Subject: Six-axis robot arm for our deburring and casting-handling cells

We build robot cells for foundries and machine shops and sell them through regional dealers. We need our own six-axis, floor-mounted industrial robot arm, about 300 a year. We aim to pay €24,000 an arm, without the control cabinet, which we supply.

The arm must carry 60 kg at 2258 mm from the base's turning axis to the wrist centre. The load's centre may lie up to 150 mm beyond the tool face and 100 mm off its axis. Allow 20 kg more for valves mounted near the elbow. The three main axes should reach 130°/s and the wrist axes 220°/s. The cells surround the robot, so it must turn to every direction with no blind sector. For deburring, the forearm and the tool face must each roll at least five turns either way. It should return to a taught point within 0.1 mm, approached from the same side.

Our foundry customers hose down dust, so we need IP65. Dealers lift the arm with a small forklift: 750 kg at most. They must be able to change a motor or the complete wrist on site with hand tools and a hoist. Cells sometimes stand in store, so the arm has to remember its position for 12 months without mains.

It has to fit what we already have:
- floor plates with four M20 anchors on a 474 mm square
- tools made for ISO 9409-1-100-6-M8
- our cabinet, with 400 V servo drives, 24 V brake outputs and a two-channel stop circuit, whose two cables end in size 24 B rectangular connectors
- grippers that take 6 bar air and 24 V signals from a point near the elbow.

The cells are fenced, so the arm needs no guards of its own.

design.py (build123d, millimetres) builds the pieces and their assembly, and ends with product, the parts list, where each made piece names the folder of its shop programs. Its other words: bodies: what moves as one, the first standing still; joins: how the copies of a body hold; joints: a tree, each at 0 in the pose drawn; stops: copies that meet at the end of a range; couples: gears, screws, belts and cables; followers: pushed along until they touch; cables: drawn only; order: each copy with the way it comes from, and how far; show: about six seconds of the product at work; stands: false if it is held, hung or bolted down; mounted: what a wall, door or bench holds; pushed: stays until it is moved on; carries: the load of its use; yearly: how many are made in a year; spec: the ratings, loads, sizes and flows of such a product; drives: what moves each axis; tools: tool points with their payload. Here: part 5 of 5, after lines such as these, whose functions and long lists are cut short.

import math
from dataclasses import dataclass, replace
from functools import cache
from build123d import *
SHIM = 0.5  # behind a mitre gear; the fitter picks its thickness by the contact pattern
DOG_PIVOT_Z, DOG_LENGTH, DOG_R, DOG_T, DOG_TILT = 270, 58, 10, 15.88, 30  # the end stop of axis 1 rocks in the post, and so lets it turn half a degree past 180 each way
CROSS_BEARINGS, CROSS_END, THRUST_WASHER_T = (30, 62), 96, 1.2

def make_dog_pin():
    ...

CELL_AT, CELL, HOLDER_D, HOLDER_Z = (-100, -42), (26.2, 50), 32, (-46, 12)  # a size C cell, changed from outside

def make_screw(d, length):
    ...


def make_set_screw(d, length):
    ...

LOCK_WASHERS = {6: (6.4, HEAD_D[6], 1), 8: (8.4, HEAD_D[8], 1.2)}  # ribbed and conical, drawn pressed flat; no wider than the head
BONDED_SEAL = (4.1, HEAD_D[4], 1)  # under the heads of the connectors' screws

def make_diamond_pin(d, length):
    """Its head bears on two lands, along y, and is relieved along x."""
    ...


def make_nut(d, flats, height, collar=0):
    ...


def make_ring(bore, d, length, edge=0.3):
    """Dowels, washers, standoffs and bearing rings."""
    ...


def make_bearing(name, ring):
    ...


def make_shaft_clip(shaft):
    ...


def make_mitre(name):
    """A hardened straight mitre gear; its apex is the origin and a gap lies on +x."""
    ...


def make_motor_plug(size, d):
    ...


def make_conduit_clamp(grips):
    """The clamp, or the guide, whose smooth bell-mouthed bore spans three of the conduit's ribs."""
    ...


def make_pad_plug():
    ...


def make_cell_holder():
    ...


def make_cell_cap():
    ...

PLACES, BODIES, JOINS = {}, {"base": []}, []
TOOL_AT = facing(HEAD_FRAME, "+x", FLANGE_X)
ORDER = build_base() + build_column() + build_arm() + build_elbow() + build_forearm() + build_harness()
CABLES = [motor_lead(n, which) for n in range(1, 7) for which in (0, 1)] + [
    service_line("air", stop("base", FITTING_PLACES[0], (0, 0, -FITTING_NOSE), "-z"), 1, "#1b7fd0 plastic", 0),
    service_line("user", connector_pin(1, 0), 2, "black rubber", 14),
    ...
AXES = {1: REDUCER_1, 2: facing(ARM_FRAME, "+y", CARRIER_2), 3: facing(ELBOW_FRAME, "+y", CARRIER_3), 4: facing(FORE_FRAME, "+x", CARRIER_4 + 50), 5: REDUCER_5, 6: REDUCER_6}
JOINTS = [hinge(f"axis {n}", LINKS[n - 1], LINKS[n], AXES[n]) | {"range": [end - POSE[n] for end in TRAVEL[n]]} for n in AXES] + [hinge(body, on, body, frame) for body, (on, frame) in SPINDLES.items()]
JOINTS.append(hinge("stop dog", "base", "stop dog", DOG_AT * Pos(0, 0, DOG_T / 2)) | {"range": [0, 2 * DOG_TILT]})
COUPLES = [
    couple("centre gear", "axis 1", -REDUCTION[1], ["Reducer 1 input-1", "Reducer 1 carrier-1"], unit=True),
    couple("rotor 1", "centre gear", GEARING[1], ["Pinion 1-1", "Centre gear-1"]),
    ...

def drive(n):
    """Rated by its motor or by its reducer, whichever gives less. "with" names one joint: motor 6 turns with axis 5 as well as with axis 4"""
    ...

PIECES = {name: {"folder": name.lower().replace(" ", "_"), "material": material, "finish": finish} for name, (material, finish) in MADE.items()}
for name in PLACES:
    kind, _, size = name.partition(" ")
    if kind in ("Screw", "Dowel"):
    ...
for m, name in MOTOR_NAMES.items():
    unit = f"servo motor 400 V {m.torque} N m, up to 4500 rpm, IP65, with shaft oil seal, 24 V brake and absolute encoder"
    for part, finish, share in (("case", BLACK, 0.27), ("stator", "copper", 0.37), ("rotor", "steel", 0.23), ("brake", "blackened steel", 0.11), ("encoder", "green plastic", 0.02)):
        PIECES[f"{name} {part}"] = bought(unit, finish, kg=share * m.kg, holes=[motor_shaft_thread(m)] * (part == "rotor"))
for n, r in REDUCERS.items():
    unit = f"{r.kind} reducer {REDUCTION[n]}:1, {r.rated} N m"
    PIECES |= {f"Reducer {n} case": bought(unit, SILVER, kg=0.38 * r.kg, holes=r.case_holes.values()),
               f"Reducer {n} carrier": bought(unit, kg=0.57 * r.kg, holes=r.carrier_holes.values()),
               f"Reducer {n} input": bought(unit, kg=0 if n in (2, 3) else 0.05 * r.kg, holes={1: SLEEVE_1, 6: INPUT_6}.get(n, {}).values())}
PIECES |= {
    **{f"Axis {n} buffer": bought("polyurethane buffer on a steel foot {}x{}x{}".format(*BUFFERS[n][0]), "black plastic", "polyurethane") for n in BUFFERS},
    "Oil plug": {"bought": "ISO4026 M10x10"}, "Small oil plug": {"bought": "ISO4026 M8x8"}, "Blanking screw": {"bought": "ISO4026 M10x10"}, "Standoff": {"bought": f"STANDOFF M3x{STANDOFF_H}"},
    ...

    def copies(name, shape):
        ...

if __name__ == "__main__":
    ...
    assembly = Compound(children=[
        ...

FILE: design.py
        *copies("Shaft circlip 35", make_shaft_clip(35)),  # Shaft circlip 35
        *copies("Bearing 6007 inner ring", make_bearing("6007", "inner")),  # Bearing 6007 inner ring
        *copies("Bearing 6007 outer ring", make_bearing("6007", "outer")),  # Bearing 6007 outer ring
        *copies("Bearing 6001 inner ring", make_bearing("6001", "inner")),  # Bearing 6001 inner ring
        *copies("Bearing 6001 outer ring", make_bearing("6001", "outer")),  # Bearing 6001 outer ring
        *copies("Outer mitre gear", make_mitre("Outer mitre gear")),  # Outer mitre gear
        *copies("Shim 10", make_ring(10.1, 16, SHIM, 0.1)),  # Shim 10
        *copies("Shim 25", make_ring(25.1, 33, SHIM, 0.1)),  # Shim 25
        *copies("Thrust washer", make_ring(12.1, 18, THRUST_WASHER_T, 0.1)),  # Thrust washer
        *copies("Wide washer M4", make_ring(4.3, 12, 1, 0.1)),  # Wide washer M4
        *copies("Washer M8", make_ring(8.4, 16, 1.6)),  # Washer M8
        *copies("Washer M10", make_ring(10.5, 20, 2)),  # Washer M10
        *copies("Small oil plug", make_set_screw(8, 8)),  # Small oil plug
        *copies("Pad plug", make_pad_plug()),  # Pad plug
        *copies("Large power plug", make_motor_plug(40, 46)),  # Large power plug
        *copies("Power plug", make_motor_plug(23, 28)),  # Power plug
        *copies("Signal plug", make_motor_plug(23, 25)),  # Signal plug
        *copies("Conduit clamp", make_conduit_clamp(True)),  # Conduit clamp
        *copies("Conduit guide", make_conduit_clamp(False)),  # Conduit guide
        *copies("Cell holder", make_cell_holder()),  # Cell holder
        *copies("Cell cap", make_cell_cap()),  # Cell cap
        *copies("Backup cell", make_ring(0, *CELL)),  # Backup cell
        *copies("Nut M32x1.5", make_nut(HOLDER_D, 36, 5)),  # Nut M32x1.5
        *copies("Dowel 10x32", make_dog_pin()),  # Dowel 10x32
        *copies("Diamond pin 6x16", make_diamond_pin(6, 16)),  # Diamond pin 6x16
        *copies("Diamond pin 6x20", make_diamond_pin(6, 20)),  # Diamond pin 6x20
        *copies("Diamond pin 8x20", make_diamond_pin(8, 20)),  # Diamond pin 8x20
        *copies("Diamond pin 10x24", make_diamond_pin(10, 24)),  # Diamond pin 10x24
        *copies("Lock washer M6", make_ring(*LOCK_WASHERS[6], 0.1)),  # Lock washer M6
        *copies("Lock washer M8", make_ring(*LOCK_WASHERS[8], 0.1)),  # Lock washer M8
        *copies("Bonded seal M4", make_ring(*BONDED_SEAL, 0.1)),  # Bonded seal M4
        *copies("Screw M4x6", make_screw(4, 6)),  # Screw M4x6
        *copies("Screw M4x10", make_screw(4, 10)),  # Screw M4x10
        *copies("Screw M3x6", make_screw(3, 6)),  # Screw M3x6
        *copies("Screw M4x8", make_screw(4, 8)),  # Screw M4x8
        *copies("Screw M4x12", make_screw(4, 12)),  # Screw M4x12
        *copies("Screw M4x16", make_screw(4, 16)),  # Screw M4x16
        *copies("Screw M4x25", make_screw(4, 25)),  # Screw M4x25
        *copies("Screw M5x16", make_screw(5, 16)),  # Screw M5x16
        *copies("Screw M5x50", make_screw(5, 50)),  # Screw M5x50
        *copies("Screw M6x10", make_screw(6, 10)),  # Screw M6x10
        *copies("Screw M6x12", make_screw(6, 12)),  # Screw M6x12
        *copies("Dowel 6x16", make_ring(0, 6, 16, 0.8)),  # Dowel 6x16
        *copies("Screw M6x16", make_screw(6, 16)),  # Screw M6x16
        *copies("Dowel 6x20", make_ring(0, 6, 20, 0.8)),  # Dowel 6x20
        *copies("Screw M6x20", make_screw(6, 20)),  # Screw M6x20
        *copies("Screw M6x30", make_screw(6, 30)),  # Screw M6x30
        *copies("Screw M6x45", make_screw(6, 45)),  # Screw M6x45
        *copies("Screw M6x65", make_screw(6, 65)),  # Screw M6x65
        *copies("Screw M6x100", make_screw(6, 100)),  # Screw M6x100
        *copies("Screw M8x16", make_screw(8, 16)),  # Screw M8x16
        *copies("Screw M8x20", make_screw(8, 20)),  # Screw M8x20
        *copies("Screw M8x30", make_screw(8, 30)),  # Screw M8x30
        *copies("Screw M8x35", make_screw(8, 35)),  # Screw M8x35
        *copies("Screw M8x40", make_screw(8, 40)),  # Screw M8x40
        *copies("Screw M8x60", make_screw(8, 60)),  # Screw M8x60
        *copies("Screw M10x30", make_screw(10, 30)),  # Screw M10x30
        *copies("Screw M10x35", make_screw(10, 35)),  # Screw M10x35
        *copies("Screw M10x60", make_screw(10, 60)),  # Screw M10x60
        *copies("Screw M12x30", make_screw(12, 30)),  # Screw M12x30
        *copies("Screw M12x35", make_screw(12, 35)),  # Screw M12x35
        *copies("Screw M12x40", make_screw(12, 40)),  # Screw M12x40
        *copies("Screw M12x50", make_screw(12, 50)),  # Screw M12x50
        *copies("Screw M12x65", make_screw(12, 65)),  # Screw M12x65
        *copies("Screw M12x90", make_screw(12, 90)),  # Screw M12x90
        *copies("Screw M16x45", make_screw(16, 45)),  # Screw M16x45
        *copies("Screw M16x70", make_screw(16, 70)),  # Screw M16x70
    ])

product = {
    "name": "Six-axis industrial robot arm, 60 kg, 2258 mm",
    "yearly": 300,
    "pieces": PIECES,
    "bodies": BODIES,
    "joins": JOINS,
    "joints": JOINTS,
    "couples": COUPLES,
    "followers": [{"joint": "stop dog", "between": ["Stop dog-1", "Column-1"], "pushed": True}],
    "stops": [{"joint": "stop dog", "at": at, "between": ["Stop dog-1", pin]} for at, pin in ((0, "Dowel 10x32-2"), (2 * DOG_TILT, "Dowel 10x32-3"))],
    "drives": [drive(n) for n in AXES],
    "tools": [{"on": "Tool flange-1", "at": TOOL_AT.position, "payload_kg": 60}],
    "carries": [{"on": ["Elbow housing-1"], "newtons": 196}],  # the 20 kg that may ride on the forearm's pads
    "cables": CABLES,
    "order": ORDER,
    "show": [
        {"move": {"axis 1": -95, "axis 2": 12, "axis 3": -8, "axis 4": -59, "axis 5": 88}, "seconds": 1.3},
        {"move": {"axis 2": 26, "axis 3": -14, "axis 5": 80, "axis 6": 90}, "seconds": 0.7},
        {"move": {"axis 1": -20, "axis 2": -42, "axis 3": -25, "axis 4": 30, "axis 5": 30}, "seconds": 1.3},
        {"move": {"axis 1": 90, "axis 2": 20, "axis 3": -16, "axis 4": -59, "axis 5": 88, "axis 6": -90}, "seconds": 1.4},
        {"move": {f"axis {n}": 0 for n in AXES}, "seconds": 1.3},
    ],
    "stands": False,
    "mounted": ["Base-1"],
    "spec": {"grams": 645000, "volts": 400, "ip": 65, "mates": [["Tool flange-1", "PCD 100"]]},
}
